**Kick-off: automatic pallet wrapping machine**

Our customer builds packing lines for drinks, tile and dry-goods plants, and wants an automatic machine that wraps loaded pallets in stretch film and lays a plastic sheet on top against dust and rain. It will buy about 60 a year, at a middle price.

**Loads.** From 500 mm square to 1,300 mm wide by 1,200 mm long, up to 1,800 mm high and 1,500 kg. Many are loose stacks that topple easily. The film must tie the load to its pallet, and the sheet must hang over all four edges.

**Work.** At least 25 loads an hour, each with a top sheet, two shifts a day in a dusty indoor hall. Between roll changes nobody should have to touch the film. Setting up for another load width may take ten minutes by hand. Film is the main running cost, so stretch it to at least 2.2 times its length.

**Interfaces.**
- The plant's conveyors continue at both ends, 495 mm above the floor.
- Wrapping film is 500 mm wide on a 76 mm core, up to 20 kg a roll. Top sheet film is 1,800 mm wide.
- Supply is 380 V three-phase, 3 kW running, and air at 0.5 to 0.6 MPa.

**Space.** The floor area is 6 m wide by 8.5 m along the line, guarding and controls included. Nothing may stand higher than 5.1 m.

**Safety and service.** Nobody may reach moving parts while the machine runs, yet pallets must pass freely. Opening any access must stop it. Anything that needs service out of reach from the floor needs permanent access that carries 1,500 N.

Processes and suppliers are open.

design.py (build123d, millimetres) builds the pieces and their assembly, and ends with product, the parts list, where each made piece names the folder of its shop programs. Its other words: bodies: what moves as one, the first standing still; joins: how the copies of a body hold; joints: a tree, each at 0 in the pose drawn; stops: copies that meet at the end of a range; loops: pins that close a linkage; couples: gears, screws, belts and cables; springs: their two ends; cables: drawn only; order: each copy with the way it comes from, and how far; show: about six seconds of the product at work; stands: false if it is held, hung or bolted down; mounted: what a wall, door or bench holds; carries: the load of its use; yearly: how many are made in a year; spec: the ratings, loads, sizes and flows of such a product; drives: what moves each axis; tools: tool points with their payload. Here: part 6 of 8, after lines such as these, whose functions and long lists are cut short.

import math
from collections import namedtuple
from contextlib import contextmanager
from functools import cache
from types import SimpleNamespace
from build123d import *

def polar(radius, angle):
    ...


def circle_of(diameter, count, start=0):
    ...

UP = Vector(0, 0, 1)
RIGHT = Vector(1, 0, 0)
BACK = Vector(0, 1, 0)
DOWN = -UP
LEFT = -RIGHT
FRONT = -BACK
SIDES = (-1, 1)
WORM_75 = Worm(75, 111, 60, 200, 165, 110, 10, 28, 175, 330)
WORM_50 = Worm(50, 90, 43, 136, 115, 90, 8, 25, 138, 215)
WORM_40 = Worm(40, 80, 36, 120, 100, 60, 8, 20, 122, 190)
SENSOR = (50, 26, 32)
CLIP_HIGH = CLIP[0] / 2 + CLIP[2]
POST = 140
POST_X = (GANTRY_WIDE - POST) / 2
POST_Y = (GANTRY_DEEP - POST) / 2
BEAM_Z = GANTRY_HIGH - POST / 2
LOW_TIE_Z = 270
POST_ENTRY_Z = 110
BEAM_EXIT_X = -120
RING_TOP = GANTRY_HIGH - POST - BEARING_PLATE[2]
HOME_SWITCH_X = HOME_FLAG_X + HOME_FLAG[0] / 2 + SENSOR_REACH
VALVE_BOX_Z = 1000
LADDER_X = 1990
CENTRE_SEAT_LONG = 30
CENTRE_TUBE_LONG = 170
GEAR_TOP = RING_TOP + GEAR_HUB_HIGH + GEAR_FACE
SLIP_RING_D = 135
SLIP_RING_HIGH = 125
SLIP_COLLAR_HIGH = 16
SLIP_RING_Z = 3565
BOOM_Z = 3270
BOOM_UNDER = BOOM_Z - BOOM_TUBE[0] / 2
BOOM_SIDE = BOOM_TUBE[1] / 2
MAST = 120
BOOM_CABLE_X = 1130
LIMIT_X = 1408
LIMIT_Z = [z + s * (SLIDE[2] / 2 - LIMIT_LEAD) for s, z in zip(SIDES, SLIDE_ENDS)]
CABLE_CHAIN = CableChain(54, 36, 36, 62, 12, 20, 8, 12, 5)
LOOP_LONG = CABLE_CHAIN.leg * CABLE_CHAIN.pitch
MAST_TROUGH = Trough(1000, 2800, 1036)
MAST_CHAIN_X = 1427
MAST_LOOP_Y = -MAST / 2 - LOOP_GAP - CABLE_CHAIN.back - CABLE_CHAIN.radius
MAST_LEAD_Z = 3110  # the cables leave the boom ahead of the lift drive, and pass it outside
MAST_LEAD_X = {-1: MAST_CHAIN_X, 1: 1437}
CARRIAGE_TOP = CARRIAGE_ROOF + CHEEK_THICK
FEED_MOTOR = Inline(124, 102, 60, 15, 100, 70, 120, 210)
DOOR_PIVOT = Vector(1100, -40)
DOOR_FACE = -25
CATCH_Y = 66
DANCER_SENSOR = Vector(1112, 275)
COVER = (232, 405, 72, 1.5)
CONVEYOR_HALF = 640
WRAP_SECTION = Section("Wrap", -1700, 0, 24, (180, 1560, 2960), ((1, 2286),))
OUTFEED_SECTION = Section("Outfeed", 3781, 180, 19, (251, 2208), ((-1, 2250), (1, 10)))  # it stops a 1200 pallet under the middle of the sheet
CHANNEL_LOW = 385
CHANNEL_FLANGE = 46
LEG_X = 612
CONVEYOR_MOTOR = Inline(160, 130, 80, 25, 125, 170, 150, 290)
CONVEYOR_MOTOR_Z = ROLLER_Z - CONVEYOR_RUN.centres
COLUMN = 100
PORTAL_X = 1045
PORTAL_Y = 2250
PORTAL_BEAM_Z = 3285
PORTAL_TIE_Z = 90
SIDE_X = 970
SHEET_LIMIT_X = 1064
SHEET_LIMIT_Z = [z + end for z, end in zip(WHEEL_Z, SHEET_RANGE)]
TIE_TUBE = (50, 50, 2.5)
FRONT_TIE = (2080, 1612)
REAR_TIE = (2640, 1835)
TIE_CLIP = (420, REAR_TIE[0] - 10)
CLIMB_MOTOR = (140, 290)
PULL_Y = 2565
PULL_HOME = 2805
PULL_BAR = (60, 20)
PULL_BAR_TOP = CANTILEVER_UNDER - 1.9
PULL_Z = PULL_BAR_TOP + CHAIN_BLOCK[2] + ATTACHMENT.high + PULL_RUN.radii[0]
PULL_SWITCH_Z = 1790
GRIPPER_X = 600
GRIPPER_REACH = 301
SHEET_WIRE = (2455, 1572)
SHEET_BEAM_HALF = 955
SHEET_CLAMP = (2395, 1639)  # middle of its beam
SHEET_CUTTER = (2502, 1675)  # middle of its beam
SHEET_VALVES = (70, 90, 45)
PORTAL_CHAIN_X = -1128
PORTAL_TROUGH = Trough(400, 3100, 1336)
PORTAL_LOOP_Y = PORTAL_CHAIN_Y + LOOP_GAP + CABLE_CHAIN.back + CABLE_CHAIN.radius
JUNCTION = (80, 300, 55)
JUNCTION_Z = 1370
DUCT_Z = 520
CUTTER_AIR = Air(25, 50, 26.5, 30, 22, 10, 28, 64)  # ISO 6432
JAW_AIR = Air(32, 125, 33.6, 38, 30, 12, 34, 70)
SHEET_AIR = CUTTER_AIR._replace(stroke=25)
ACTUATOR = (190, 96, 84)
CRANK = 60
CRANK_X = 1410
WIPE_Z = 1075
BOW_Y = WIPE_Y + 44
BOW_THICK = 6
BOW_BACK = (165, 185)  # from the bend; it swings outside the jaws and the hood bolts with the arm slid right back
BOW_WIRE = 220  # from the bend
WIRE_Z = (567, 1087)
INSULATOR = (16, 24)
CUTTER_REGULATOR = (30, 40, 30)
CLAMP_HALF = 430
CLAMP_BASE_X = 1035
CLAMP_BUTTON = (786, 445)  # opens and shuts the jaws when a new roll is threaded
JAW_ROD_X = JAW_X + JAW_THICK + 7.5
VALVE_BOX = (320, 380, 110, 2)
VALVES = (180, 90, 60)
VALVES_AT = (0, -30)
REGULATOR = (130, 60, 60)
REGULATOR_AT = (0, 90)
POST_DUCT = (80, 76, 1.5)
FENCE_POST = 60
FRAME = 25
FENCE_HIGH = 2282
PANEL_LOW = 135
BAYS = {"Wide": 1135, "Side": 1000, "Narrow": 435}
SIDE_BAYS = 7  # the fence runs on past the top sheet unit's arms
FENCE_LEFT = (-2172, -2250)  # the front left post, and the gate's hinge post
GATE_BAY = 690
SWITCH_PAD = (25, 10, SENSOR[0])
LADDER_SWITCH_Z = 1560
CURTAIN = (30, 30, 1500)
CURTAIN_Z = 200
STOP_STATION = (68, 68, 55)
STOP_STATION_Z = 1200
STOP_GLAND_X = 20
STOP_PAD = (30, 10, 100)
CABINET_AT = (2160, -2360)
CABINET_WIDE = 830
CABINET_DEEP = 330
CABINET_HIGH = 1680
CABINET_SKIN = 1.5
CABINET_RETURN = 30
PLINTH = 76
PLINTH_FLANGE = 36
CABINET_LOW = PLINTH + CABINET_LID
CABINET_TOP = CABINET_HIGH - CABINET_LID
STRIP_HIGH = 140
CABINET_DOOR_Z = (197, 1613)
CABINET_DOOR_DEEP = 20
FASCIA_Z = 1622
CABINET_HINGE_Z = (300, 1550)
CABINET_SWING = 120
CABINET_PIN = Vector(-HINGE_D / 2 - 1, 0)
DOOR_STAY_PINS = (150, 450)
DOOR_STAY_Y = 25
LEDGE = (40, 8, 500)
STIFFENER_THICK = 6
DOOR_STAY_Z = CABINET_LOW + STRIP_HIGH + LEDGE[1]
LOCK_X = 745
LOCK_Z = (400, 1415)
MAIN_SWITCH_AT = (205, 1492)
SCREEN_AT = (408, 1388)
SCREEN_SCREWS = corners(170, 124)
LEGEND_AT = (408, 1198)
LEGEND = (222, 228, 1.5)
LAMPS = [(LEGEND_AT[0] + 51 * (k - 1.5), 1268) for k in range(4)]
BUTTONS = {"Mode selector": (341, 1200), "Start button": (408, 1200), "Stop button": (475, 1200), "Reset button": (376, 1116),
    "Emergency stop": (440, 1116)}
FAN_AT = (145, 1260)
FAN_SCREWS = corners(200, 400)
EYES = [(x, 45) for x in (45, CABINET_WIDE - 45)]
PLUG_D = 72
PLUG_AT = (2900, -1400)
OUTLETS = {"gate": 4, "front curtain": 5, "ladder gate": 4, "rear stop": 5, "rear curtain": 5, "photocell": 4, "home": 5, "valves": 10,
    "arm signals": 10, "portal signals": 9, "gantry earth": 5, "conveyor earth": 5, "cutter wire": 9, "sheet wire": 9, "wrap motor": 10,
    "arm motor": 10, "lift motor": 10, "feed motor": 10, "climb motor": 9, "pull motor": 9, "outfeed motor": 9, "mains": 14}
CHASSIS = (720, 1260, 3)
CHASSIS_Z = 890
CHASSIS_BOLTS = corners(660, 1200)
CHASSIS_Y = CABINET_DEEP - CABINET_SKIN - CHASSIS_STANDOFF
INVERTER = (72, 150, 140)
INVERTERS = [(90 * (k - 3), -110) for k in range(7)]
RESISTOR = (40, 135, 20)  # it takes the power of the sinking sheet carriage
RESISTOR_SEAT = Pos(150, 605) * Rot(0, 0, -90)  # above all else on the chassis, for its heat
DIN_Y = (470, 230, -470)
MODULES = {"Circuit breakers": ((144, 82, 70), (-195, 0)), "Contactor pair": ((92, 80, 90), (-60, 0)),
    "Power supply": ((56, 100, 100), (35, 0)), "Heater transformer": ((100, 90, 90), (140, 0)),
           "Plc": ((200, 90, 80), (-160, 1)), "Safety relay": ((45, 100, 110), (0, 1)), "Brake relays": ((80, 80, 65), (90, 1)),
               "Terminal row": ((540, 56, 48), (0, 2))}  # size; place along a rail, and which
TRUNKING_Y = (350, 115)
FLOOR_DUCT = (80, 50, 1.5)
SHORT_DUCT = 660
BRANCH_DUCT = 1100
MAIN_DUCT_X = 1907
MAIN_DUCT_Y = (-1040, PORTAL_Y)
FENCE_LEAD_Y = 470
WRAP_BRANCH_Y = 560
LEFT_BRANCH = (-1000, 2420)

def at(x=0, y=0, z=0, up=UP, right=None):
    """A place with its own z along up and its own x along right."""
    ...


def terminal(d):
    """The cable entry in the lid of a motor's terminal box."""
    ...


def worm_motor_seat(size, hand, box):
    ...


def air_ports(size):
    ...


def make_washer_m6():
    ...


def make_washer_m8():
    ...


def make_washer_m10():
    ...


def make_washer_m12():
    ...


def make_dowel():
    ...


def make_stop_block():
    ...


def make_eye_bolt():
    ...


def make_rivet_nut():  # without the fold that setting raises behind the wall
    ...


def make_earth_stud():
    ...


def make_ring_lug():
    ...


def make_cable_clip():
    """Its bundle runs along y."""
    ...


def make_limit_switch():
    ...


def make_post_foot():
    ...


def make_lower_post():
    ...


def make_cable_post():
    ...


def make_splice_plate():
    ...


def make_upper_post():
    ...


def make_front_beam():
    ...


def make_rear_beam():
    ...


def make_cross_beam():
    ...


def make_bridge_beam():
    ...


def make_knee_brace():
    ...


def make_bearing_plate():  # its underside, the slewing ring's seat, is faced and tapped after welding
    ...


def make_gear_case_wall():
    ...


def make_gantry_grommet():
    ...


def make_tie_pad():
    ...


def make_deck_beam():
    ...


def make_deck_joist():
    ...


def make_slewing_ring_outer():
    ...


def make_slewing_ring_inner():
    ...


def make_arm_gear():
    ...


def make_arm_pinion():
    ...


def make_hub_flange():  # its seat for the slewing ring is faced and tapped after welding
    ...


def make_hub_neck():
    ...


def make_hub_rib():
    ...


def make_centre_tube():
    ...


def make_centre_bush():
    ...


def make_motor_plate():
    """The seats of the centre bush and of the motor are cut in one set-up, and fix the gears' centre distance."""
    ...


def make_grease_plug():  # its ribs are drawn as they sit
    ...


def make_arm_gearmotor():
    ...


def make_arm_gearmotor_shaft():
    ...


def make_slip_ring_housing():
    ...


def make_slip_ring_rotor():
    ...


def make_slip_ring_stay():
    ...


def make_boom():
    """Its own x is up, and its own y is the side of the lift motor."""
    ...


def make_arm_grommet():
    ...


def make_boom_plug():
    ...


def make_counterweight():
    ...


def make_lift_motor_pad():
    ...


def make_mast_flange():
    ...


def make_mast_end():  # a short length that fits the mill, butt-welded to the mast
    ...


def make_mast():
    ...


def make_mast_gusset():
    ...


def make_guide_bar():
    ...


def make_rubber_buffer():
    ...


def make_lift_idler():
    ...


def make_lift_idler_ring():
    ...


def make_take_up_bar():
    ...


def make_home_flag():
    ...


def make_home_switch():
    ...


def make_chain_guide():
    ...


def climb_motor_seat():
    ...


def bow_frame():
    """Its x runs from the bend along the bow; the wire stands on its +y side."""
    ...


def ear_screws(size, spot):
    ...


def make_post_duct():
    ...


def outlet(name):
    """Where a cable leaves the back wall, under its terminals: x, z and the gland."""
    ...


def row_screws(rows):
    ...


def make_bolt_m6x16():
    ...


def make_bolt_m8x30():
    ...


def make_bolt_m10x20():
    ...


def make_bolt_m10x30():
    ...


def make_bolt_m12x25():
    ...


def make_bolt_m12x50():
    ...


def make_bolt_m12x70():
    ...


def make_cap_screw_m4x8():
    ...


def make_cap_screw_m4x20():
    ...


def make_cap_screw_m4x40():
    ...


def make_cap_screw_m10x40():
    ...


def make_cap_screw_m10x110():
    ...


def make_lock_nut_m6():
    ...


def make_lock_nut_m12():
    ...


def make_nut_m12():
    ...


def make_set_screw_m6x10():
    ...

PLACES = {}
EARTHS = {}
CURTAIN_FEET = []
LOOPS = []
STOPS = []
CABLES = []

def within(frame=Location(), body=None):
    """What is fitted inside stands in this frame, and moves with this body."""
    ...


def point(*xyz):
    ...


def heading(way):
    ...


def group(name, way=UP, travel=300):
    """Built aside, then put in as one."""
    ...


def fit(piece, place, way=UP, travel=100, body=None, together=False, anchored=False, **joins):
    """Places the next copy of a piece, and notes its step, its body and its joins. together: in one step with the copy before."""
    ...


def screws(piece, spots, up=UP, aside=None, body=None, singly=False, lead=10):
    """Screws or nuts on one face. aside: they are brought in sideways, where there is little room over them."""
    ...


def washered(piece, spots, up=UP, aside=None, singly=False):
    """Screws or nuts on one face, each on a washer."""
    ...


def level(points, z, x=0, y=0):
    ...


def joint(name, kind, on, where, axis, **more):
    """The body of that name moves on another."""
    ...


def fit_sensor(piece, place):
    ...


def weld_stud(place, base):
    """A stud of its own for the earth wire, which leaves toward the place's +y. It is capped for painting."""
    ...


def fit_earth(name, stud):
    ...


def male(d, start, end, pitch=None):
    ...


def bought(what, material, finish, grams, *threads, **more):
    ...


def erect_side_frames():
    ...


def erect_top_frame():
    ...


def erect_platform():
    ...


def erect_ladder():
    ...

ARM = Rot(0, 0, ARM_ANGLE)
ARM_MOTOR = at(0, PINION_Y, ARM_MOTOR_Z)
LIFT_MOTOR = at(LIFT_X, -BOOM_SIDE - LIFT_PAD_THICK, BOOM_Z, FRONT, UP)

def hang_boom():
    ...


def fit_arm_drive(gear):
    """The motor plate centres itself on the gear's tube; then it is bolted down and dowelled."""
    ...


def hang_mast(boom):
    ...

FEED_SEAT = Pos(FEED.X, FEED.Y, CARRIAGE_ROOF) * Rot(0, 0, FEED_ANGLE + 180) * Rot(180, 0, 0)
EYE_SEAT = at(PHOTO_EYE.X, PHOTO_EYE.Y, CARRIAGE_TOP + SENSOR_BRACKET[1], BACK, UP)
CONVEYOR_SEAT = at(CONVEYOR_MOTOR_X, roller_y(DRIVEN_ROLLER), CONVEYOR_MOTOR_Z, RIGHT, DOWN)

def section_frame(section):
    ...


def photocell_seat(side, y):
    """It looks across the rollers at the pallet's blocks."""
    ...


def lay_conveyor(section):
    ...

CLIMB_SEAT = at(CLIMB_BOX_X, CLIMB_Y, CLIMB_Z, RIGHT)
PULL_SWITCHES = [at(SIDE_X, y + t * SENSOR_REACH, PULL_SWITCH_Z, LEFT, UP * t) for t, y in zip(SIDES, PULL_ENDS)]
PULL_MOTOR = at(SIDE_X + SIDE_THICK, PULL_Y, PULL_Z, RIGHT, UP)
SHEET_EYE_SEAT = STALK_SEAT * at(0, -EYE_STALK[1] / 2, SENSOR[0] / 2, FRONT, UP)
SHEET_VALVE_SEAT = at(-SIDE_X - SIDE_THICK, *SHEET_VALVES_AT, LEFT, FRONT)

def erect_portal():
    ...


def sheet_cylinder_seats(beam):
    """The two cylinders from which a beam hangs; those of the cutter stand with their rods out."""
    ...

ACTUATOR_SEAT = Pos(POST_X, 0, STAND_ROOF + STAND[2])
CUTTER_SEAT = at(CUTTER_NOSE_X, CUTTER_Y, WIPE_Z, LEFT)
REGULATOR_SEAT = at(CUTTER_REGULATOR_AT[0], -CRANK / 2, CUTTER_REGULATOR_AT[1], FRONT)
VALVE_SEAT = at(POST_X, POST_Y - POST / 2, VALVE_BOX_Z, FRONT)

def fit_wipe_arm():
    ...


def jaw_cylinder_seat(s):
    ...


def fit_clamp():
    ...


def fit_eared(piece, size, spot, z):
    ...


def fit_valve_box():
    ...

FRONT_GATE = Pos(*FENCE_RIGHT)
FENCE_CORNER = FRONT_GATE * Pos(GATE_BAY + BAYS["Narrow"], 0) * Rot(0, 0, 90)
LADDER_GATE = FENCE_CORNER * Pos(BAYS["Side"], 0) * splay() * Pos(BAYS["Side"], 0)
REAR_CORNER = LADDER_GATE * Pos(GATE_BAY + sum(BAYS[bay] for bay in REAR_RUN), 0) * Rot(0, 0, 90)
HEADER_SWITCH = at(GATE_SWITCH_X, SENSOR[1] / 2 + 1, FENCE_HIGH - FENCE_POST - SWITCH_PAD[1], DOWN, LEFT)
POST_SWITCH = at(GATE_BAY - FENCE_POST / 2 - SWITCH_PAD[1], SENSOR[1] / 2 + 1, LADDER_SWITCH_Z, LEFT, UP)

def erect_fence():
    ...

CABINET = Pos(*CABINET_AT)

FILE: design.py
CHASSIS_FACE = at(CABINET_WIDE / 2, CHASSIS_Y - CHASSIS[2], CHASSIS_Z, FRONT)
DOOR_FRONT = at(0, -CABINET_DOOR_DEEP, 0, FRONT)
DOOR_SWITCH = at(600, CABINET_SKIN - CABINET_DOOR_DEEP + SENSOR[1] / 2 + 1.5, CABINET_TOP - STRIP_HIGH - SWITCH_PAD[1], DOWN, LEFT)


def weld_cabinet():
    middle = CABINET_WIDE / 2
    with group("cabinet body"):
        floor = fit("Cabinet floor", Pos(0, 0, PLINTH))
        for y, turn in ((PLINTH_FLANGE, 0), (CABINET_DEEP - PLINTH_FLANGE, 180)):
            fit("Plinth channel", Pos(middle, y) * Rot(0, 0, turn), DOWN, weld=floor, anchored=True)
        for x, turn in ((PLINTH_FLANGE, -90), (CABINET_WIDE - PLINTH_FLANGE, 90)):
            fit("Plinth end channel", Pos(x, CABINET_DEEP / 2) * Rot(0, 0, turn), DOWN, weld=floor)
        shell = fit("Cabinet shell", Pos(), weld=floor)
        for k, (x, z) in enumerate(CHASSIS_BOLTS):
            fit("Chassis standoff", at(middle + x, CHASSIS_Y, CHASSIS_Z + z, BACK), FRONT, 400, together=k > 0, weld=shell)
        strips = [fit("Cabinet strip", at(middle, 0, z, BACK), FRONT, weld=shell)
            for z in (CABINET_LOW + STRIP_HIGH / 2, CABINET_TOP - STRIP_HIGH / 2)]
        fit("Sill ledge", at(CABINET_WIDE - CABINET_RETURN, LEDGE[0] / 2, DOOR_STAY_Z - LEDGE[1] / 2, LEFT), weld=strips[0])
        with within(DOOR_SWITCH):
            fit("Switch pad", at(-SENSOR[0] / 2, 0, -SWITCH_PAD[1] / 2, RIGHT), weld=strips[1])
        fit("Cabinet roof", Pos(0, 0, CABINET_TOP), weld=[shell, strips[1]])
        fit("Cabinet fascia", at(middle, -CABINET_DOOR_DEEP, (FASCIA_Z + CABINET_HIGH) / 2, BACK), FRONT, weld=strips[1])
        for z in CABINET_HINGE_Z:
            fit("Cabinet hinge lower", at(CABINET_PIN.X, 0, z, UP, FRONT), LEFT, weld=shell)
        fit_earth("cabinet", weld_stud(at(CABINET_SKIN, 180, 330, RIGHT, DOWN), shell))
    return strips[0]


def fit_chassis():
    with group("chassis", FRONT, 500), within(CHASSIS_FACE):
        fit("Chassis plate", Pos(0, 0, -CHASSIS[2]))
        rails = [fit("Din rail", Pos(0, y), together=k > 0) for k, y in enumerate(DIN_Y)]
        screws("Cap screw M4x8", level(row_screws(DIN_Y), 1))
        for k, y in enumerate(TRUNKING_Y):
            fit("Wiring trunking", Pos(0, y), together=k > 0)
        for k, spot in enumerate(INVERTERS):
            fit("Inverter", Pos(*spot), together=k > 0)
        screws("Cap screw M4x8", level(row_screws(TRUNKING_Y) + [spot for place in INVERTERS for spot in ear_screws(INVERTER, place)], 3))
        for piece, (_, (x, row)) in MODULES.items():
            fit(piece, Pos(x, DIN_Y[row]), snap=rails[row])
        with within(RESISTOR_SEAT):
            fit_eared("Braking resistor", RESISTOR, (0, 0), 0)
    with within(CHASSIS_FACE):
        washered("Bolt M8x20", level(CHASSIS_BOLTS, 0))


def fit_cabinet_door(sill):
    moving, fixed = ((x, DOOR_STAY_Y, DOOR_STAY_Z) for x in DOOR_STAY_PINS)
    with group("cabinet door", [UP * 8.5, FRONT * 300]), within(body="cabinet door"):
        door = fit("Cabinet door", at(CABINET_WIDE / 2, -CABINET_DOOR_DEEP, sum(CABINET_DOOR_Z) / 2, BACK))
        for z in CABINET_HINGE_Z:
            fit("Cabinet hinge upper", at(CABINET_PIN.X, 0, z, UP, FRONT), LEFT, weld=door)
        stiffener = fit("Door stiffener", Pos(0, 0, DOOR_STAY_Z - STIFFENER_THICK), BACK, weld=door)
        fit_earth("door", weld_stud(at(DOOR_STAY_PINS[0] - 30, 0, DOOR_STAY_Z, UP, BACK), stiffener))
        stay = fit("Door stay", Pos(moving) * Pos(0, 0, 0.2), UP, 30, "door stay")
        fit("Stay screw", Pos(moving), UP, 30)
        with within(DOOR_FRONT):
            fit("Legend plate", Pos(*LEGEND_AT))
            fit("Stop collar", Pos(*BUTTONS["Emergency stop"], LEGEND[2]))
            fit("Main switch plate", Pos(*MAIN_SWITCH_AT))
            fit("Main switch", Pos(*MAIN_SWITCH_AT, 5))
            for piece, spot in [*[("Signal lamp", spot) for spot in LAMPS], *BUTTONS.items()]:
                fit(piece, Pos(*spot, LEGEND[2] + CABINET_SKIN * (piece == "Emergency stop")))
            for name, z in zip(("lower lock", "upper lock"), LOCK_Z):
                lock = fit("Cabinet lock", Pos(LOCK_X, z))
                spindle = fit("Cabinet lock spindle", Pos(LOCK_X, z), body=name, together=True)
                joint(name, "hinge", "cabinet door", (LOCK_X, z, 0), UP, range=[0, 90], holds_by=[lock, spindle])
            for k, spot in enumerate((MAIN_SWITCH_AT, *LAMPS, *BUTTONS.values(), *[(LOCK_X, z) for z in LOCK_Z])):
                fit("Ring nut", at(*spot, -CABINET_SKIN, DOWN), DOWN, together=k > 0)
            for name, z in zip(("lower lock", "upper lock"), LOCK_Z):
                fit("Lock tongue", at(LOCK_X, z, -CABINET_DOOR_DEEP - CABINET_SKIN - 3, UP, FRONT), DOWN, body=name)
                fit("Washer M5", at(LOCK_X, z, -CABINET_DOOR_DEEP - CABINET_SKIN - 3, DOWN), DOWN, body=name)
                screws("Cap screw M5x8", [(LOCK_X, z, -CABINET_DOOR_DEEP - CABINET_SKIN - 4.2)], DOWN, body=name)
            screen = fit("Touchscreen", Pos(*SCREEN_AT))
            fit("Touchscreen glass", Pos(*SCREEN_AT, 8), together=True, glue=screen)
            screws("Cap screw M5x8", level(SCREEN_SCREWS, -CABINET_SKIN, *SCREEN_AT), DOWN)
    joint("cabinet door", "hinge", "ground", CABINET_PIN, DOWN, range=[0, CABINET_SWING], holds_by="hand")
    pin = fit("Stay screw", Pos(fixed), UP, 30)  # it goes in with the door open
    joint("door stay", "hinge", "cabinet door", moving, UP)
    LOOPS.append({"between": ["door stay", "ground"], "type": "slot", "at": point(*fixed), "axis": heading(UP), "along": heading(RIGHT)})
    STOPS.extend({"joint": "cabinet door", "at": end, "between": pair} for end, pair in ((0, [door, sill]), (CABINET_SWING, [stay, pin])))


def stand_cabinet():
    with within(CABINET):
        sill = weld_cabinet()
        for x, y in EYES:
            fit("Lifting eye", Pos(x, y, CABINET_HIGH))
        screws("Nut M10", level(EYES, CABINET_TOP), DOWN, aside=DOWN * 200)
        with within(at(0, *FAN_AT, LEFT)):
            fit("Filter fan", Pos())
            screws("Cap screw M5x8", level(FAN_SCREWS, -CABINET_SKIN), DOWN, aside=DOWN * 60)
        for x, z, size in map(outlet, OUTLETS):
            fit(f"Cable gland M{size.thread}", at(x, CABINET_DEEP, z, BACK), BACK, 40)
            fit(f"Gland nut M{size.thread}", at(x, CABINET_DEEP - CABINET_SKIN, z, FRONT), [FRONT * 60, UP * 250, FRONT * 400])
        fit_chassis()
        fit_sensor("Gate switch", DOOR_SWITCH)  # after the chassis, which passes under its pad
        fit_cabinet_door(sill)
    fit("Mains plug", at(*PLUG_AT, PLUG_D / 2, BACK))


def lay_floor_ducts():
    half, y = FLOOR_DUCT[0] / 2, MAIN_DUCT_Y[0]
    for piece, x, y, turn in (("Main", MAIN_DUCT_X, y - half, 0), ("Short", MAIN_DUCT_X + half + SHORT_DUCT, y, 90),
            ("Short", MAIN_DUCT_X + SHORT_DUCT, y - half - SHORT_DUCT, 0), ("Branch", MAIN_DUCT_X - half, WRAP_BRANCH_Y, 90),
            ("Branch", *LEFT_BRANCH, 90)):
        fit(f"{piece} floor duct", Pos(x, y) * Rot(0, 0, turn), anchored=True)


def bought_control(what, finish, grams=40):
    return bought(what, "PA6", finish, grams, male(22, (0, 0, 0), (0, 0, -16)))


CABLE = "#4a4d50 rubber"
EARTH = "#8fae2c rubber"
HOSE_OUT = "#b3262a rubber"
HOSE_BACK = "#2a62b0 rubber"
SENSOR_BACK = Pos(0, SENSOR[1] / 2, SENSOR[2] / 2)


def on(body, *spots, frame=Location()):
    """Corners of a cable's way that move with that body."""
    return [(body, (frame * Pos(*spot)).position) for spot in spots]


def into(body, entry, straight=50):
    """The last straight into a gland or fitting that opens toward its own +y."""
    return on(body, (0, straight, 0), (0, 0, 0), frame=entry)


def cable(d, corners, finish=CABLE, bend=4):
    """Straight runs, joined by bends of so many diameters' radius."""
    spots = [spot for _, spot in corners]
    runs = [b - a for a, b in zip(spots, spots[1:])]
    through = [(corners[0][0], spots[0], runs[0])]
    for (body, spot), before, after in zip(corners[1:], runs, runs[1:]):
        tangent = min(bend * d * math.tan(math.radians(before.get_angle(after)) / 2) + 1, 0.49 * before.length, 0.49 * after.length)
        through += [(body, spot - before.normalized() * tangent, before), (body, spot + after.normalized() * tangent, after)]
    through.append((corners[-1][0], spots[-1], runs[-1]))
    CABLES.append({"d": d, "finish": finish, "through": [[body, [round(v, 1) for v in spot], [round(v, 3) for v in way.normalized()]]
        for body, spot, way in through]})


def terminal_x(name):
    return outlet(name)[0] - CABINET_WIDE / 2


def earth(name, way):
    cable(5, way + into(*EARTHS[name]), EARTH)  # 6 mm2


def from_cabinet(name):
    """From its terminals through its gland."""
    x, z, _ = outlet(name)
    return on("ground", *module_lead("Terminal row", -1, terminal_x(name), 60), frame=CABINET * CHASSIS_FACE) + on("ground",
        (x, 190, z + 95), (x, 190, z), (x, CABINET_DEEP + 80, z), frame=CABINET)


def in_duct(name, y):
    """On through the floor ducts, in a lane of its own, to y in the main one."""
    column, row = divmod(list(OUTLETS).index(name), 4)
    u, z = 28 - 10 * column, 7.5 + 11 * row
    x, turn = MAIN_DUCT_X + u, MAIN_DUCT_Y[0] + u
    return from_cabinet(name) + on("ground", (x + SHORT_DUCT, MAIN_DUCT_Y[0] - SHORT_DUCT - FLOOR_DUCT[0], z), (x + SHORT_DUCT, turn, z),
        (x, turn, z), (x, y, z))


def out_of_duct(name, y, x=None, z=None):
    """It leaves the main duct at y: sideways to x, or up to z."""
    way = in_duct(name, y)
    return way + on("ground", (x or way[-1][1].X, y, z or way[-1][1].Z))


def module_lead(name, side, aside=0, straight=40):
    """Out of the top (1) or the bottom (-1) of a unit on a rail. Both wires of a terminal reach in to its bar."""
    (_, high, _), (x, row) = MODULES[name]
    return [(x + aside, DIN_Y[row] + side * out, 25) for out in (0.5 if name == "Terminal row" else high / 2, high / 2 + straight)]


def wire_cabinet():
    chassis = lambda *spots: on("ground", *spots, frame=CHASSIS_FACE)
    door = lambda *spots: on("cabinet door", *spots, frame=DOOR_FRONT)

    def wire(d, way):
        cable(d, [(body, (CABINET * Pos(spot)).position) for body, spot in way])

    def round_edge(x, first, second):
        return chassis(*first, (x, *first[-1][1:]), (x, *second[-1][1:]), *second[::-1])

    def to_door(lead, k, spot, deep=48):
        x, y, z = lead[-1]
        return chassis(*lead, (x, y, 160 + 7 * k), (-365, y, 160 + 7 * k), (-365, -100 - 7 * k, 200 + 7 * k)) + door((70 + 7 * k, 700, -90),
            (70 + 7 * k, spot[1] + 35, -90), (*spot, -90), (*spot, 5 - deep))

    for first, second, side, aside in (("Circuit breakers", "Contactor pair", -1, 30), ("Circuit breakers", "Power supply", 1, 15),
        ("Contactor pair", "Heater transformer", -1, 40),
                                       ("Plc", "Safety relay", 1, 5), ("Plc", "Brake relays", -1, -20)):
        wire(4, chassis(*module_lead(first, side, aside), *module_lead(second, side, aside)[::-1]))
    wire(4, round_edge(322, module_lead("Power supply", -1), module_lead("Plc", 1)))
    wire(4, round_edge(322, module_lead("Contactor pair", 1), module_lead("Safety relay", 1, 9)))
    wire(4, round_edge(322, module_lead("Contactor pair", -1, 15), module_lead("Brake relays", 1, -25)))  # no brake is fed past the contactors
    feeds = (("Heater transformer", 1, ("cutter wire", "sheet wire")), ("Brake relays", 1, ("arm motor", "lift motor", "climb motor")),
        ("Safety relay", -1, ("gate", "front curtain", "ladder gate", "rear stop", "rear curtain", "valves", "arm signals")),
        ("Plc", -1, ("photocell", "home", "valves", "arm signals", "portal signals")))
    for k, (source, side, names) in enumerate(feeds):
        for n, name in enumerate(names):
            wire(3, round_edge(328 + 6 * k, module_lead(source, side, 4 * n - 8),
                module_lead("Terminal row", 1, terminal_x(name), 30 + 4 * n + 20 * k)))
    for k, ((x, y), name) in enumerate(zip(INVERTERS, [name for name in OUTLETS if name.endswith("motor")])):
        top, bottom = ([(x + 20, y + s * (INVERTER[1] / 2 + out), 30 + 6 * k) for out in (0, 40)] for s in (1, -1))
        wire(4, round_edge(-322, module_lead("Contactor pair", -1, 6 * k - 40), top))
        wire(4, chassis(*bottom, *module_lead("Terminal row", 1, terminal_x(name))[::-1]))
        bus = [(x - 20, y - INVERTER[1] / 2 - out, 90) for out in (0, 30 + 3 * k)]
        wire(3, round_edge(-334, module_lead("Plc", 1, 4 * k - 60), bus))  # RS-485
        if name == "climb motor":
            for s in SIDES:
                lead = [tuple((RESISTOR_SEAT * Pos(-12 * s, RESISTOR[1] / 2 + out, 12)).position) for out in (0, 40)]
                wire(3, round_edge(317 + 2 * s, lead, [(x - 20 + 4 * s, y + INVERTER[1] / 2 + out, 12) for out in (0, 70 - 4 * s)]))
    wire(4, chassis(*module_lead("Circuit breakers", -1, -60)) + on("ground", (60, *FAN_AT), (0, *FAN_AT)))
    wire(4, chassis(*module_lead("Safety relay", 1, 13, 32), (13, 312, 215), (185, 312, 215)) + into("ground", DOOR_SWITCH * SENSOR_BACK, 40))
    for name, aside, way in (("cabinet", -265, []),
        ("door", -259, on("ground", (110, 150, 290), frame=CABINET) + on("cabinet door", (48, 40, 290), frame=CABINET))):
        earth(name, on("ground", *module_lead("Terminal row", -1, aside), frame=CABINET * CHASSIS_FACE) + way)
    wire(5, to_door(module_lead("Terminal row", 1, terminal_x("mains"), 130), 0, (MAIN_SWITCH_AT[0] - 4, MAIN_SWITCH_AT[1])))
    wire(5, to_door(module_lead("Circuit breakers", 1, -50), 1, (MAIN_SWITCH_AT[0] + 4, MAIN_SWITCH_AT[1])))
    wire(5, to_door(module_lead("Plc", 1, -80), 2, SCREEN_AT, 40))
    for k, (name, spot) in enumerate([*BUTTONS.items(), *[("Signal lamp", spot) for spot in LAMPS]]):
        lead = module_lead("Safety relay", 1, -5) if name == "Emergency stop" else module_lead("Plc", -1, 6 * k - 90)
        for s in SIDES:
            wire(2, to_door([(x + 1.5 * s, y, z) for x, y, z in lead], 3 + k * 0.7 + s / 6, (spot[0] + 5 * s, spot[1]), 51))


def wire_gantry():
    def up_the_post(name, u, v):
        y, x, z = POST_Y + u, BEAM_EXIT_X - u, BEAM_Z + v
        return out_of_duct(name, y, z=POST_ENTRY_Z + v) + on("ground", (POST_X - 20 + v, y, POST_ENTRY_Z + v), (POST_X - 20 + v, y, z),
            (x, y, z), (x, POST_Y - 180, z))

    top, switch = SLIP_RING_Z + SLIP_COLLAR_HIGH + SLIP_RING_HIGH, RING_TOP - SENSOR[2] / 2
    entry = ARM_MOTOR * worm_motor_seat(WORM_75, 1, LEFT) * terminal(WORM_75.motor_d)
    cable(10, up_the_post("arm motor", -12, 6) + into("ground", entry, 100))
    for name, u, v, z in (("arm signals", 0, 12, top - 20), ("feed motor", 0, 0, top - 50), ("lift motor", 0, -12, top - 75)):
        cable(10, up_the_post(name, u, v) + on("ground", (-165, 420, z), (-165, 0, z), (-SLIP_RING_D / 2, 0, z)))
    cable(5, up_the_post("home", 13, 0) + on("ground", (BEAM_EXIT_X, 560, switch)) + on("ground", (HOME_SWITCH_X, 200, switch),
        (HOME_SWITCH_X, SENSOR[0] / 2, switch), frame=ARM))
    earth("gantry", out_of_duct("gantry earth", EARTHS["gantry"][1].position.Y, z=80))


def through_loop(body, frame, aside, layer=0):
    """Round the bend of a cable chain and up its moving leg."""
    r = CABLE_CHAIN.radius - 9 * layer
    octagon = [(-r, -0.41 * r), (-0.41 * r, -r), (0.41 * r, -r), (r, -0.41 * r)]
    return on(body, *[(x, aside, z) for x, z in octagon], (r, aside, LOOP_LONG + 150), frame=frame)

def wire_arm():
    arm, lift = (lambda *spots, body=body: on(body, *spots, frame=ARM) for body in ("arm", "lift"))
    rotor, over_cover = GEAR_TOP + CENTRE_TUBE_LONG - CENTRE_SEAT_LONG, CARRIAGE_TOP + COVER[2] + 12

    def out_of_boom(side, u, v):
        """They lie on the boom's floor, and leave by a grommet 180 ahead of the chain."""
        y, low = 8 * side + v, BOOM_UNDER + 19 + u
        return arm((u, y, rotor), (u, y, low), (BOOM_CABLE_X - 120, y, low), (BOOM_CABLE_X + u, y, BOOM_Z + v),
            (BOOM_CABLE_X + u, side * (BOOM_SIDE + 34), BOOM_Z + v), (BOOM_CABLE_X + u, side * (BOOM_SIDE + 34), BOOM_UNDER - 10))

    def to_mast(side, u, v):
        y = side * (MAST / 2 + CLIP_HIGH) + v
        return out_of_boom(side, u, v) + arm((BOOM_CABLE_X + 60, y, MAST_LEAD_Z + u))

    def down_the_mast(side, u, v, z):
        x, y = MAST_LEAD_X[side] + u, side * (MAST / 2 + CLIP_HIGH) + v
        return to_mast(side, u, v) + arm((x, y, MAST_LEAD_Z + u), (x, y, z))

    def to_carriage(u, v, aside):
        way = down_the_mast(-1, u, v, MAST_TROUGH.top) + arm((MAST_CHAIN_X + aside, MAST_LOOP_Y + CABLE_CHAIN.radius, MAST_TROUGH.top - 100))
        return way + through_loop("lift", ARM * at(MAST_CHAIN_X, MAST_LOOP_Y, MAST_TROUGH.bend, UP, FRONT), aside)

    entry = ARM * LIFT_MOTOR * worm_motor_seat(WORM_50, 1, UP) * terminal(WORM_50.motor_d)
    cable(8, out_of_boom(-1, -10, 0) + arm((1227, -337, BOOM_UNDER - 10)) + into("arm", entry, 70))
    entry = ARM * FEED_SEAT * Pos(0, 0, FEED_MOTOR.head_long) * terminal(FEED_MOTOR.motor_d)
    cable(8, to_carriage(4, 0, 13) + lift((1220, -150, over_cover), (1200, 240, over_cover), (1119, 377, over_cover)) + into("lift", entry, 70))
    earth("film carriage", into("lift", entry * Pos(0, 0, 18), 70)[::-1])
    earth("mast", to_mast(1, -5, 0) + arm((LIMIT_X, MAST / 2 + CLIP_HIGH, MAST_LEAD_Z - 5)))
    cable(4, to_carriage(-3, 5, -5) + into("lift", ARM * EYE_SEAT * SENSOR_BACK, 25))
    cable(4, to_carriage(-3, 0, -10) + lift((1200, -160, over_cover), (DANCER_SENSOR.X, DANCER_SENSOR.Y, over_cover + 12),
        (DANCER_SENSOR.X, DANCER_SENSOR.Y, CARRIAGE_TOP + SENSOR[2])))
    catch = DOOR_PIVOT + Vector(DOOR_FACE - 10, CATCH_Y)
    cable(4, to_carriage(-3, -5, -15) + lift((1250, -175, over_cover), (1050, -110, over_cover)) + on("threading door",
        (catch.X - 15, catch.Y, over_cover), (catch.X, catch.Y, CARRIAGE_TOP - 2), frame=ARM))
    for v, z in zip((3, -3), LIMIT_Z):
        y = MAST / 2 + CLIP_HIGH + v
        cable(4, down_the_mast(1, 3, v, z + 100) + arm((LIMIT_X, y, z + 60), (LIMIT_X, y, z + SENSOR[0] / 2)))


def to_photocell(section, k):
    """From the floor up to the back of a photocell."""
    seat, back = section_frame(section) * photocell_seat(*section.photocells[k]), SENSOR[1] / 2
    return on("ground", (2 - seat.position.Z, back + 30, 16), (0, back + 30, 16), (0, back, 16), frame=seat)


def to_conveyor_motor(section, y, low):
    """Up beside the right channel at y, along it, and across to the motor."""
    entry = section_frame(section) * CONVEYOR_SEAT * Pos(0, 0, CONVEYOR_MOTOR.head_long) * terminal(CONVEYOR_MOTOR.motor_d)
    x, z = CONVEYOR_HALF - CHANNEL_FLANGE - 20, CHANNEL_LOW + 5
    return on("ground", (x, y, low), (x, y, z), (x, (entry * Pos(0, 70)).position.Y, z)) + on("ground", (CONVEYOR_MOTOR_Z - z, 70, 0),
        frame=entry) + into("ground", entry, 70)


def wire_floor():
    end = MAIN_DUCT_X - FLOOR_DUCT[0] / 2 - BRANCH_DUCT - 15
    way = in_duct("wrap motor", WRAP_BRANCH_Y - 20)
    cable(10, way + to_conveyor_motor(WRAP_SECTION, WRAP_BRANCH_Y - 20, way[-1][1].Z))
    cable(4, out_of_duct("photocell", WRAP_BRANCH_Y, x=end) + to_photocell(WRAP_SECTION, 0))
    earth("wrap conveyor", out_of_duct("conveyor earth", WRAP_BRANCH_Y + 20, x=end) + on("ground", (LEG_X + 45, WRAP_BRANCH_Y + 140, 2.5),
        (LEG_X + 45, EARTHS["wrap conveyor"][1].position.Y - 120, 2.5)))
    x = CABINET_AT[0] + outlet("mains")[0]
    cable(14, from_cabinet("mains") + on("ground", (x, -1800, 7), (PLUG_AT[0], -1560, 7), (*PLUG_AT, PLUG_D / 2)), "black rubber")  # mains, 5 x 2.5 mm2


def wire_fence():
    """These leads are tied along the inside of the bottom rails, the posts and the header."""
    inside, rail, header = FENCE_POST / 2 + 4, PANEL_LOW + FRAME / 2, FENCE_HIGH - FENCE_POST / 2
    along = lambda frame, *spots: on("ground", *[(x, inside, z) for x, z in spots], frame=frame)
    rear_left, front_left, front_right, rear_right = CURTAIN_FEET

    def to_curtain(foot, other, z, start):
        back = (foot - other).normalized()
        return [("ground", foot + back * out + UP * (high - CURTAIN_Z)) for out, high in ((48, start), (48, z), (CURTAIN[0] / 2, z))]

    def to_front_gate(name, k):
        return from_cabinet(name) + on("ground", (460 + 8 * k, -120, PANEL_LOW - 20), frame=FENCE_CORNER) + along(FENCE_CORNER,
            (460 + 8 * k, PANEL_LOW - 20), (inside + 4, rail + 6 * k)) + along(FRONT_GATE, (GATE_BAY + 6 * k, rail + 6 * k),
            (GATE_BAY + 6 * k, header + 6 * k))

    def to_fence(name, k):
        return out_of_duct(name, FENCE_LEAD_Y + 10 * k, x=LADDER_X) + along(LADDER_GATE, (GATE_BAY + 160 + 10 * k, rail + 6 * k))

    cable(4, to_front_gate("gate", 0) + into("ground", FRONT_GATE * HEADER_SWITCH * SENSOR_BACK, 30))
    cable(5, to_front_gate("front curtain", 1) + along(FRONT_GATE, (90, header + 6)) + to_curtain(front_right, front_left, 1660, header - 30))
    cable(4, to_fence("ladder gate", -1) + along(LADDER_GATE, (GATE_BAY, rail - 6), (GATE_BAY, LADDER_SWITCH_Z - 60)) + into("ground",
        LADDER_GATE * POST_SWITCH * SENSOR_BACK, 30))
    station = -FENCE_POST / 2 - STOP_PAD[1] - STOP_STATION[2] / 2
    cable(5, to_fence("rear stop", 0) + on("ground", (inside, 150, rail), (inside + 4, 60, PANEL_LOW - 20), (inside + 4, station, PANEL_LOW - 20),
        (STOP_GLAND_X, -inside, rail + 100), (STOP_GLAND_X, -inside, STOP_STATION_Z - 200), (STOP_GLAND_X, station, STOP_STATION_Z - 100),
        (STOP_GLAND_X, station, STOP_STATION_Z - 22), (7, station, STOP_STATION_Z - 7), frame=REAR_CORNER))
    cable(5, to_fence("rear curtain", 1) + along(REAR_CORNER, (inside + 4, rail + 6), (BAYS["Side"] - 200, rail + 6),
        (BAYS["Side"] - 40, PANEL_LOW - 20)) + to_curtain(rear_right, rear_left, 240, PANEL_LOW - 20))
    x, y = LEFT_BRANCH
    for s, foot, other in ((-1, front_left, front_right), (1, rear_left, rear_right)):
        side, end = FENCE_LEFT[0] + inside + 4, FENCE_LEFT[1] + (s > 0) * SIDE_BAYS * BAYS["Side"] - s * (inside + 4)
        way = along_portal_tie(s + 2, x + 100) + on("ground", (x + 60, y + 10 * s, 6), (x - BRANCH_DUCT - 20, y + 10 * s, 6),
            (side, y + 40 * s, rail), (side, end, rail), (foot.X - 200, end, rail), (foot.X - 90, end, PANEL_LOW - 20))
        cable(5, way + to_curtain(foot, other, 240, PANEL_LOW - 20))


def along_portal_tie(k, x):
    """From the terminal box down the right column, and along the back of the portal's tie to x."""
    face, y, z = PORTAL_X + COLUMN / 2 + 8, PORTAL_Y + COLUMN / 2 + 8, PORTAL_TIE_Z - 20 + 9 * k
    return on("ground", (face + 7 * k, PORTAL_Y + 30, JUNCTION_Z - JUNCTION[1] / 2 + 20), (face + 7 * k, PORTAL_Y + 30, 280),
        (face + 7 * k, y, 200), (face + 7 * k, y, z), (x, y, z))


def wire_portal():
    x, low, top = PORTAL_X + (COLUMN + JUNCTION[2]) / 2, JUNCTION_Z - JUNCTION[1] / 2 + 20, JUNCTION_Z + JUNCTION[1] / 2 - 20
    for name, (u, v) in zip(("portal signals", "sheet wire", "climb motor", "pull motor", "outfeed motor"), circle_of(16, 5)):
        y, z = PORTAL_Y + v, DUCT_Z - 16 + u
        cable(OUTLETS[name], out_of_duct(name, y, z=120) + on("ground", (1700, y, z), (x + u, y, z), (x + u, y, low)))
    for z, start, side in zip(SHEET_LIMIT_Z, (low, top), SIDES):
        back = PORTAL_Y + (COLUMN + SENSOR[2]) / 2
        cable(4, on("ground", (x, PORTAL_Y + 36, start), (x, PORTAL_Y + 36, z - side * 60), (x, back, z),
            (SHEET_LIMIT_X + SENSOR[1] / 2, back, z)))
    *way, (_, end) = along_portal_tie(0, 0)
    cable(9, way + to_conveyor_motor(OUTFEED_SECTION, end.Y, end.Z))
    edge = CONVEYOR_HALF + 70
    front = lambda out: on("ground", (x + out, PORTAL_Y - 30, low), (x + out, PORTAL_Y - 30, 280), (x + out, PORTAL_Y - 56, 200),
        (x + out, PORTAL_Y - 56, PORTAL_TIE_Z - out), (edge, PORTAL_Y - 56, PORTAL_TIE_Z - out), (edge - out, PORTAL_Y - 160, 2.5))
    cable(4, front(0) + to_photocell(OUTFEED_SECTION, 0))
    cable(4, along_portal_tie(2, -edge) + on("ground", (-edge, PORTAL_Y + 160, 2.5)) + to_photocell(OUTFEED_SECTION, 1))
    earth("outfeed conveyor", front(12) + on("ground", (edge - 12, EARTHS["outfeed conveyor"][1].position.Y + 40, 2.5)))
    earth("portal", on("ground", (x - 12, PORTAL_Y + 18, low)))


def wire_sheet_carriage():
    x, top = PORTAL_X + (COLUMN + JUNCTION[2]) / 2, JUNCTION_Z + JUNCTION[1] / 2 - 20
    face, over_plate = PORTAL_X + COLUMN / 2 + 6, PORTAL_TROUGH.bend + LOOP_LONG + 150
    tie_y, tie_z = TIE_CLIP[1], REAR_TIE[1] + TIE_TUBE[1] / 2 + CLIP_HIGH
    lift = lambda *spots: on("sheet lift", *spots)

    def over_portal(aside, layer=0):
        out, y = face + 9 * layer, PORTAL_LOOP_Y - CABLE_CHAIN.radius + 9 * layer
        way = on("ground", (out, PORTAL_Y + aside, top + 150), (out, PORTAL_Y + aside, PORTAL_BEAM_Z - 250), (out, y, PORTAL_BEAM_Z - 110),
            (out, y, PORTAL_BEAM_Z + aside), (PORTAL_CHAIN_X - aside, y, PORTAL_BEAM_Z + aside))
        return way + through_loop("sheet lift", at(PORTAL_CHAIN_X, PORTAL_LOOP_Y, PORTAL_TROUGH.bend, UP, BACK), aside, layer)

    def to_carriage(aside, layer=0):
        return on("ground", (x + 9 * layer, PORTAL_Y + aside, top)) + over_portal(aside, layer)

    def on_tie(u, v, end):
        return lift((-SIDE_X + 30, tie_y + u, over_plate + v), (-820, tie_y + u, tie_z + v), (end, tie_y + u, tie_z + v))

    def from_valves(k):
        port = (SHEET_VALVE_SEAT * Pos(12 * (k % 5) - 24, SHEET_VALVES[1] / 2, 14 + 12 * (k // 5))).position
        return lift(port, (port.X, port.Y, over_plate))

    entry = CLIMB_SEAT * climb_motor_seat() * terminal(CLIMB_MOTOR[0])
    past_roll = lift((910, tie_y - 60, over_plate), *[(u, entry.position.Y + 55, over_plate) for u in (910, entry.position.X)])
    cable(9, to_carriage(-14) + on_tie(-5, -3, 830) + past_roll + into("sheet lift", entry, 55))
    earth("sheet carriage", to_carriage(-12, 1) + on_tie(-20, 0, -700))
    entry = PULL_MOTOR * worm_motor_seat(WORM_40, -1, UP) * terminal(WORM_40.motor_d)
    cable(8, to_carriage(-5) + on_tie(4, -4, 820) + lift((SIDE_X - 30, tie_y, over_plate), (entry.position.X + 70, tie_y, over_plate))
        + into("sheet lift", entry, 70))
    cable(8, to_carriage(13) + from_valves(13)[::-1])
    for k, seat in enumerate(PULL_SWITCHES):
        cable(4, from_valves(k) + on_tie(7 - 3 * k, 2 + 4 * k, 860) + lift((SIDE_X - 16, tie_y + 60, tie_z),
            *[(SIDE_X - 16, seat.position.Y, z) for z in (tie_z, PULL_SWITCH_Z + SENSOR[0] / 2)]))
    front, eye = FRONT_TIE[0] - TIE_TUBE[0] / 2 - 4, (SHEET_EYE_SEAT * Pos(SENSOR[0] / 2, 0, SENSOR[2] / 2)).position
    cable(4, from_valves(2) + on_tie(-1, 7, 880) + lift((SIDE_X - 5, tie_y - 50, tie_z - 20), (SIDE_X - 5, front, tie_z - 20),
        (SIDE_X - 5, front, FRONT_TIE[1]), (eye.X, front, FRONT_TIE[1]), (eye.X, front, FRONT_TIE[1] - 50), eye + UP * 150, eye))
    ends = [(s * (SHEET_BEAM_HALF - INSULATOR[1]), *SHEET_WIRE) for s in SIDES]
    for s, end in zip(SIDES, ends):
        way = to_carriage(3 * s, 1) + (on_tie(-5, 5, 860) if s > 0 else on_tie(-30, 0, 0)[:1]) + lift((s * 910, SHEET_CUTTER[0] + 35, tie_z))
        cable(4, way + on("sheet cutter", (s * 910, SHEET_CUTTER[0] + 16, SHEET_CUTTER[1]), (end[0], SHEET_CUTTER[0] + 16, end[2]), end))
    cable(1, on("sheet cutter", *ends), "steel")  # hot wire
    duct = MAIN_DUCT_X + 30
    hose = to_duct(8) + on("ground", (duct, POST_Y - 100, 370), (duct, POST_Y - 100, 7.5), (duct, PORTAL_Y - 30, 7.5), (duct, PORTAL_Y - 30, 120),
        (1700, PORTAL_Y - 26, DUCT_Z), (face + 80, PORTAL_Y - 26, DUCT_Z), (face, PORTAL_Y - 46, DUCT_Z + 80), (face, PORTAL_Y - 46, top + 60))
    cable(8, hose + over_portal(4) + from_valves(14)[::-1], HOSE_BACK)
    for n, beam in enumerate((SHEET_CLAMP, SHEET_CUTTER)):
        for k, (port, finish) in enumerate(zip(air_ports(SHEET_AIR), (HOSE_BACK, HOSE_OUT))):
            for s, seat in zip(SIDES, sheet_cylinder_seats(beam)):
                lane = -14 - 5 * (2 * n + k)
                way = from_valves(3 + 4 * n + 2 * k + (s > 0)) + on_tie(-18, lane, 840)[:3 if s > 0 else 1]
                way += lift((s * 915, tie_y - 70, tie_z + 25 + lane), (s * 915, beam[0] - 62, tie_z + 25 + lane)) if beam is SHEET_CLAMP else []
                cable(4, way + into("sheet lift", seat * Pos(port), 35), finish)
    grip = PULL_BAR_TOP - PULL_BAR[1] - 15
    port, side = PULL_HOME - GRIPPER_REACH, -GRIPPER_X - 70
    coil = [(side + p.X, PULL_Y + 50 + 5 * k, PULL_Z + 45 + p.Y) for k, p in enumerate(polar(50, 90 + 90 * k) for k in range(29))]  # spiral hose, 1.6 m drawn out
    hose = from_valves(11) + on_tie(-30, 0, side - 90) + lift((side - 40, PULL_Y, tie_z), (side + 50, PULL_Y, PULL_Z + 95), *coil[:8])
    cable(6, hose + on("sheet pull", *coil[8:], (side - 60, PULL_HOME - 45, PULL_Z + 45), (side, PULL_HOME - 60, grip), (side, port, grip),
        (-GRIPPER_X - 24, port, grip)), HOSE_BACK)
    half = [(GRIPPER_X - 24, port), (GRIPPER_X - 70, port), (GRIPPER_X - 70, PULL_HOME)]
    cable(6, on("sheet pull", *[(-x, y, grip + 8) for x, y in half], *[(x, y, grip + 8) for x, y in half[::-1]]), HOSE_BACK)


def to_duct(k):
    """From the k-th port of the valve terminal down the duct on the post."""
    u, v = 8 * (k % 4) - 12, POST_DUCT[1] / 2 + 8 * (k // 4) - 8
    port, end = VALVES_AT[1] - VALVES[1] / 2, LOW_TIE_Z + POST - 40 - VALVE_BOX_Z
    return on("ground", (4 * u, port, v), (u, -VALVE_BOX[1] / 2 + 30, v), (u, end, v), frame=VALVE_SEAT)


def pipe_air():
    inlet, out = POST_X + 100, POST_Y - (POST + POST_DUCT[1]) / 2
    for name, x, z in (("valves", 80, 32), ("cutter wire", 65, 44)):
        cable(OUTLETS[name], out_of_duct(name, out + 38 - z, z=120) + on("ground", (92, 180 - VALVE_BOX_Z, z), (92, -150, z),
            (x, VALVES_AT[1] - VALVES[1] / 2, z), frame=VALVE_SEAT))
    regulator = [(x, REGULATOR_AT[1], 38) for x in (140, REGULATOR[0] / 2)]
    cable(8, on("ground", (2380, out - 150, 4), (inlet + 200, out - 150, 4), (inlet + 10, out, 200)) + on("ground", (110, -160, 38),
        (140, -60, 38), *regulator, frame=VALVE_SEAT), HOSE_BACK)  # shop air
    cable(8, on("ground", (-REGULATOR[0] / 2, REGULATOR_AT[1], 38), (-150, REGULATOR_AT[1], 38), (-150, VALVES_AT[1], 38),
        (-VALVES[0] / 2, VALVES_AT[1], 38), frame=VALVE_SEAT), HOSE_BACK)
    dump = [(40, REGULATOR_AT[1] - REGULATOR[1] / 2, 38), (40, VALVES_AT[1] + VALVES[1] / 2, 38)]
    cable(4, on("ground", *dump, frame=VALVE_SEAT))

    def up_the_crank(k):
        """The loop is slack at the end of the swing, and stays under the carriage's sweep."""
        x, y = CRANK_X - 20 + 7 * k, CRANK / 2 + 5
        return on("ground", (POST_X - 90, 190, 372 + 7 * k)) + on("wipe arm", (1500, 450, 430 + 7 * k), (x, y, 460), (x, y, WIPE_Z - 60))

    def to_clamp(y):
        return on("ground", (POST_X - 115 + y, 400, 370), (POST_X - 115 + y, y, 370), (POST_X - 125, y, 200), (POST_X - 200, y, 100),
            (1350, y, 55), (CLAMP_BASE_X, y, 50), (JAW_ROD_X + 40, y, 50))

    x, z = CLAMP_BUTTON
    cable(4, to_duct(11) + to_clamp(0) + on("ground", (x + 40, 100 - CLAMP_HALF, 50), (x, 100 - CLAMP_HALF, z), (x, 48 - CLAMP_HALF, z)))
    for k, (s, finish) in enumerate(zip(SIDES, (HOSE_OUT, HOSE_BACK))):
        fitting = ACTUATOR_SEAT * Pos(s * 0.4 * ACTUATOR[0], ACTUATOR[1] / 2 + 4, ACTUATOR[2] / 2)
        cable(6, to_duct(2 + k) + on("ground", (POST_X + s * 20, 400, 370)) + into("ground", fitting, 120), finish)
        for n, (side, name) in enumerate(zip(SIDES, ("front jaw cylinder", "rear jaw cylinder"))):
            floor = to_clamp(side * (7 + 7 * k)) + on("ground", (JAW_ROD_X + 20, side * (170 + 10 * k), 60))
            cable(6, to_duct(4 + 2 * n + k) + floor + into(name, jaw_cylinder_seat(side) * Pos(air_ports(JAW_AIR)[k]), 60), finish, 8)
    back, forth = (into("wipe arm", CUTTER_SEAT * Pos(port), 55) for port in air_ports(CUTTER_AIR))
    regulator = lambda *spots: on("wipe arm", *[(x, y, CUTTER_REGULATOR[2] / 2) for x, y in spots], frame=REGULATOR_SEAT)
    cable(6, to_duct(1) + up_the_crank(1) + on("wipe arm", (1200, 27, WIPE_Z - 100)) + back, HOSE_BACK)
    cable(6, to_duct(0) + up_the_crank(0)[:-1] + on("wipe arm", (CRANK_X, 36, WIPE_Z - 200), (CRANK_X + 45, 36, WIPE_Z - 130))
        + regulator((60, -70), (60, 0), (CUTTER_REGULATOR[0] / 2, 0)), HOSE_OUT)
    cable(6, regulator((-CUTTER_REGULATOR[0] / 2, 0), (-70, 0), (-70, 120), (-190, 120), (-210, -50), (-360, -155)) + forth, HOSE_OUT, 10)
    bow, behind, tip = lambda *spots: on("cutter", *spots, frame=bow_frame()), -BOW_THICK - 4, BOW_WIRE + 28
    for k, z in enumerate(WIRE_Z):
        way = bow((40, behind, WIRE_Z[1] - 20 + 20 * k), *[(sum(BOW_BACK) / 2, behind, high) for high in (WIRE_Z[1] - 20, z) if k == 0])
        cable(4, to_duct(9 + k) + up_the_crank(2 + k) + on("wipe arm", (1000, BOW_Y, WIPE_Z - 50)) + on("cutter", (860, BOW_Y + 50, WIPE_Z - 160))
            + way + bow((tip, behind, z), (tip, INSULATOR[1], z), (BOW_WIRE, INSULATOR[1], z)))
    cable(0.5, bow(*[(BOW_WIRE, INSULATOR[1], z) for z in WIRE_Z]), "steel")  # hot wire


erect_side_frames()
erect_top_frame()
BOOM, ARM_GEAR = hang_boom()
fit_arm_drive(ARM_GEAR)
hang_mast(BOOM)
erect_ladder()
erect_platform()
erect_portal()
lay_floor_ducts()
WRAP_ROLLERS = lay_conveyor(WRAP_SECTION)
lay_conveyor(OUTFEED_SECTION)
fit_clamp()
fit_wipe_arm()
fit_valve_box()
erect_fence()
stand_cabinet()
wire_cabinet()
wire_gantry()
wire_arm()
wire_floor()
wire_fence()
wire_portal()
wire_sheet_carriage()
pipe_air()


if __name__ == "__main__":
    assembly = Compound(children=[
        *[place * make_cross_beam() for place in PLACES["Cross beam"]],  # Cross beam
        *[place * make_lower_post() for place in PLACES["Lower post"]],  # Lower post
        *[place * make_post_foot() for place in PLACES["Post foot"]],  # Post foot
        *[place * make_splice_plate() for place in PLACES["Splice plate"]],  # Splice plate
        *[place * make_cable_post() for place in PLACES["Cable post"]],  # Cable post
        *[place * make_tie_pad() for place in PLACES["Tie pad"]],  # Tie pad
        *[place * make_post_duct() for place in PLACES["Post duct"]],  # Post duct
        *[place * make_earth_stud() for place in PLACES["Earth stud"]],  # Earth stud
        *[place * make_rivet_nut() for place in PLACES["Rivet nut"]],  # Rivet nut
        *[place * make_ring_lug() for place in PLACES["Ring lug"]],  # Ring lug
        *[place * make_lock_nut_m6() for place in PLACES["Lock nut M6"]],  # Lock nut M6
        *[place * make_bearing_plate() for place in PLACES["Bearing plate"]],  # Bearing plate
        *[place * make_gear_case_wall() for place in PLACES["Gear case wall"]],  # Gear case wall
        *[place * make_bridge_beam() for place in PLACES["Bridge beam"]],  # Bridge beam
        *[place * make_deck_beam() for place in PLACES["Deck beam"]],  # Deck beam
        *[place * make_deck_joist() for place in PLACES["Deck joist"]],  # Deck joist
        *[place * make_front_beam() for place in PLACES["Front beam"]],  # Front beam
        *[place * make_rear_beam() for place in PLACES["Rear beam"]],  # Rear beam
        *[place * make_upper_post() for place in PLACES["Upper post"]],  # Upper post
        *[place * make_knee_brace() for place in PLACES["Knee brace"]],  # Knee brace
        *[place * make_washer_m12() for place in PLACES["Washer M12"]],  # Washer M12
        *[place * make_bolt_m12x50() for place in PLACES["Bolt M12x50"]],  # Bolt M12x50
        *[place * make_lock_nut_m12() for place in PLACES["Lock nut M12"]],  # Lock nut M12
        *[place * make_gantry_grommet() for place in PLACES["Gantry grommet"]],  # Gantry grommet
        *[place * make_slewing_ring_outer() for place in PLACES["Slewing ring outer"]],  # Slewing ring outer
        *[place * make_slewing_ring_inner() for place in PLACES["Slewing ring inner"]],  # Slewing ring inner
        *[place * make_cap_screw_m10x40() for place in PLACES["Cap screw M10x40"]],  # Cap screw M10x40
        *[place * make_home_switch() for place in PLACES["Home switch"]],  # Home switch
        *[place * make_cap_screw_m4x40() for place in PLACES["Cap screw M4x40"]],  # Cap screw M4x40
        *[place * make_boom() for place in PLACES["Boom"]],  # Boom
        *[place * make_hub_neck() for place in PLACES["Hub neck"]],  # Hub neck
        *[place * make_hub_rib() for place in PLACES["Hub rib"]],  # Hub rib
        *[place * make_hub_flange() for place in PLACES["Hub flange"]],  # Hub flange
        *[place * make_mast_flange() for place in PLACES["Mast flange"]],  # Mast flange
        *[place * make_home_flag() for place in PLACES["Home flag"]],  # Home flag
        *[place * make_lift_motor_pad() for place in PLACES["Lift motor pad"]],  # Lift motor pad
        *[place * make_counterweight() for place in PLACES["Counterweight"]],  # Counterweight
        *[place * make_bolt_m12x25() for place in PLACES["Bolt M12x25"]],  # Bolt M12x25
        *[place * make_arm_grommet() for place in PLACES["Arm grommet"]],  # Arm grommet
        *[place * make_boom_plug() for place in PLACES["Boom plug"]],  # Boom plug
        *[place * make_arm_gear() for place in PLACES["Arm gear"]],  # Arm gear
        *[place * make_centre_tube() for place in PLACES["Centre tube"]],  # Centre tube
        *[place * make_cap_screw_m10x110() for place in PLACES["Cap screw M10x110"]],  # Cap screw M10x110
        *[place * make_motor_plate() for place in PLACES["Motor plate"]],  # Motor plate
        *[place * make_centre_bush() for place in PLACES["Centre bush"]],  # Centre bush
        *[place * make_grease_plug() for place in PLACES["Grease plug"]],  # Grease plug
        *[place * make_washer_m10() for place in PLACES["Washer M10"]],  # Washer M10
        *[place * make_bolt_m10x30() for place in PLACES["Bolt M10x30"]],  # Bolt M10x30
        *[place * make_dowel() for place in PLACES["Dowel"]],  # Dowel
        *[place * make_arm_gearmotor() for place in PLACES["Arm gearmotor"]],  # Arm gearmotor
        *[place * make_arm_gearmotor_shaft() for place in PLACES["Arm gearmotor shaft"]],  # Arm gearmotor shaft
        *[place * make_arm_pinion() for place in PLACES["Arm pinion"]],  # Arm pinion
        *[place * make_set_screw_m6x10() for place in PLACES["Set screw M6x10"]],  # Set screw M6x10
        *[place * make_bolt_m10x20() for place in PLACES["Bolt M10x20"]],  # Bolt M10x20
        *[place * make_slip_ring_housing() for place in PLACES["Slip ring housing"]],  # Slip ring housing
        *[place * make_slip_ring_rotor() for place in PLACES["Slip ring rotor"]],  # Slip ring rotor
        *[place * make_slip_ring_stay() for place in PLACES["Slip ring stay"]],  # Slip ring stay
        *[place * make_washer_m6() for place in PLACES["Washer M6"]],  # Washer M6
        *[place * make_bolt_m6x16() for place in PLACES["Bolt M6x16"]],  # Bolt M6x16
        *[place * make_mast() for place in PLACES["Mast"]],  # Mast
        *[place * make_mast_end() for place in PLACES["Mast end"]],  # Mast end
        *[place * make_mast_gusset() for place in PLACES["Mast gusset"]],  # Mast gusset
        *[place * make_guide_bar() for place in PLACES["Guide bar"]],  # Guide bar
        *[place * make_stop_block() for place in PLACES["Stop block"]],  # Stop block
        *[place * make_rubber_buffer() for place in PLACES["Rubber buffer"]],  # Rubber buffer
        *[place * make_cable_clip() for place in PLACES["Cable clip"]],  # Cable clip
        *[place * make_cap_screw_m4x8() for place in PLACES["Cap screw M4x8"]],  # Cap screw M4x8
        *[place * make_lift_idler_ring() for place in PLACES["Lift idler ring"]],  # Lift idler ring
        *[place * make_lift_idler() for place in PLACES["Lift idler"]],  # Lift idler
        *[place * make_eye_bolt() for place in PLACES["Eye bolt"]],  # Eye bolt
        *[place * make_bolt_m12x70() for place in PLACES["Bolt M12x70"]],  # Bolt M12x70
        *[place * make_nut_m12() for place in PLACES["Nut M12"]],  # Nut M12
        *[place * make_take_up_bar() for place in PLACES["Take up bar"]],  # Take up bar
        *[place * make_washer_m8() for place in PLACES["Washer M8"]],  # Washer M8
        *[place * make_bolt_m8x30() for place in PLACES["Bolt M8x30"]],  # Bolt M8x30
        *[place * make_limit_switch() for place in PLACES["Limit switch"]],  # Limit switch
        *[place * make_chain_guide() for place in PLACES["Chain guide"]],  # Chain guide
        *[place * make_cap_screw_m4x20() for place in PLACES["Cap screw M4x20"]],  # Cap screw M4x20
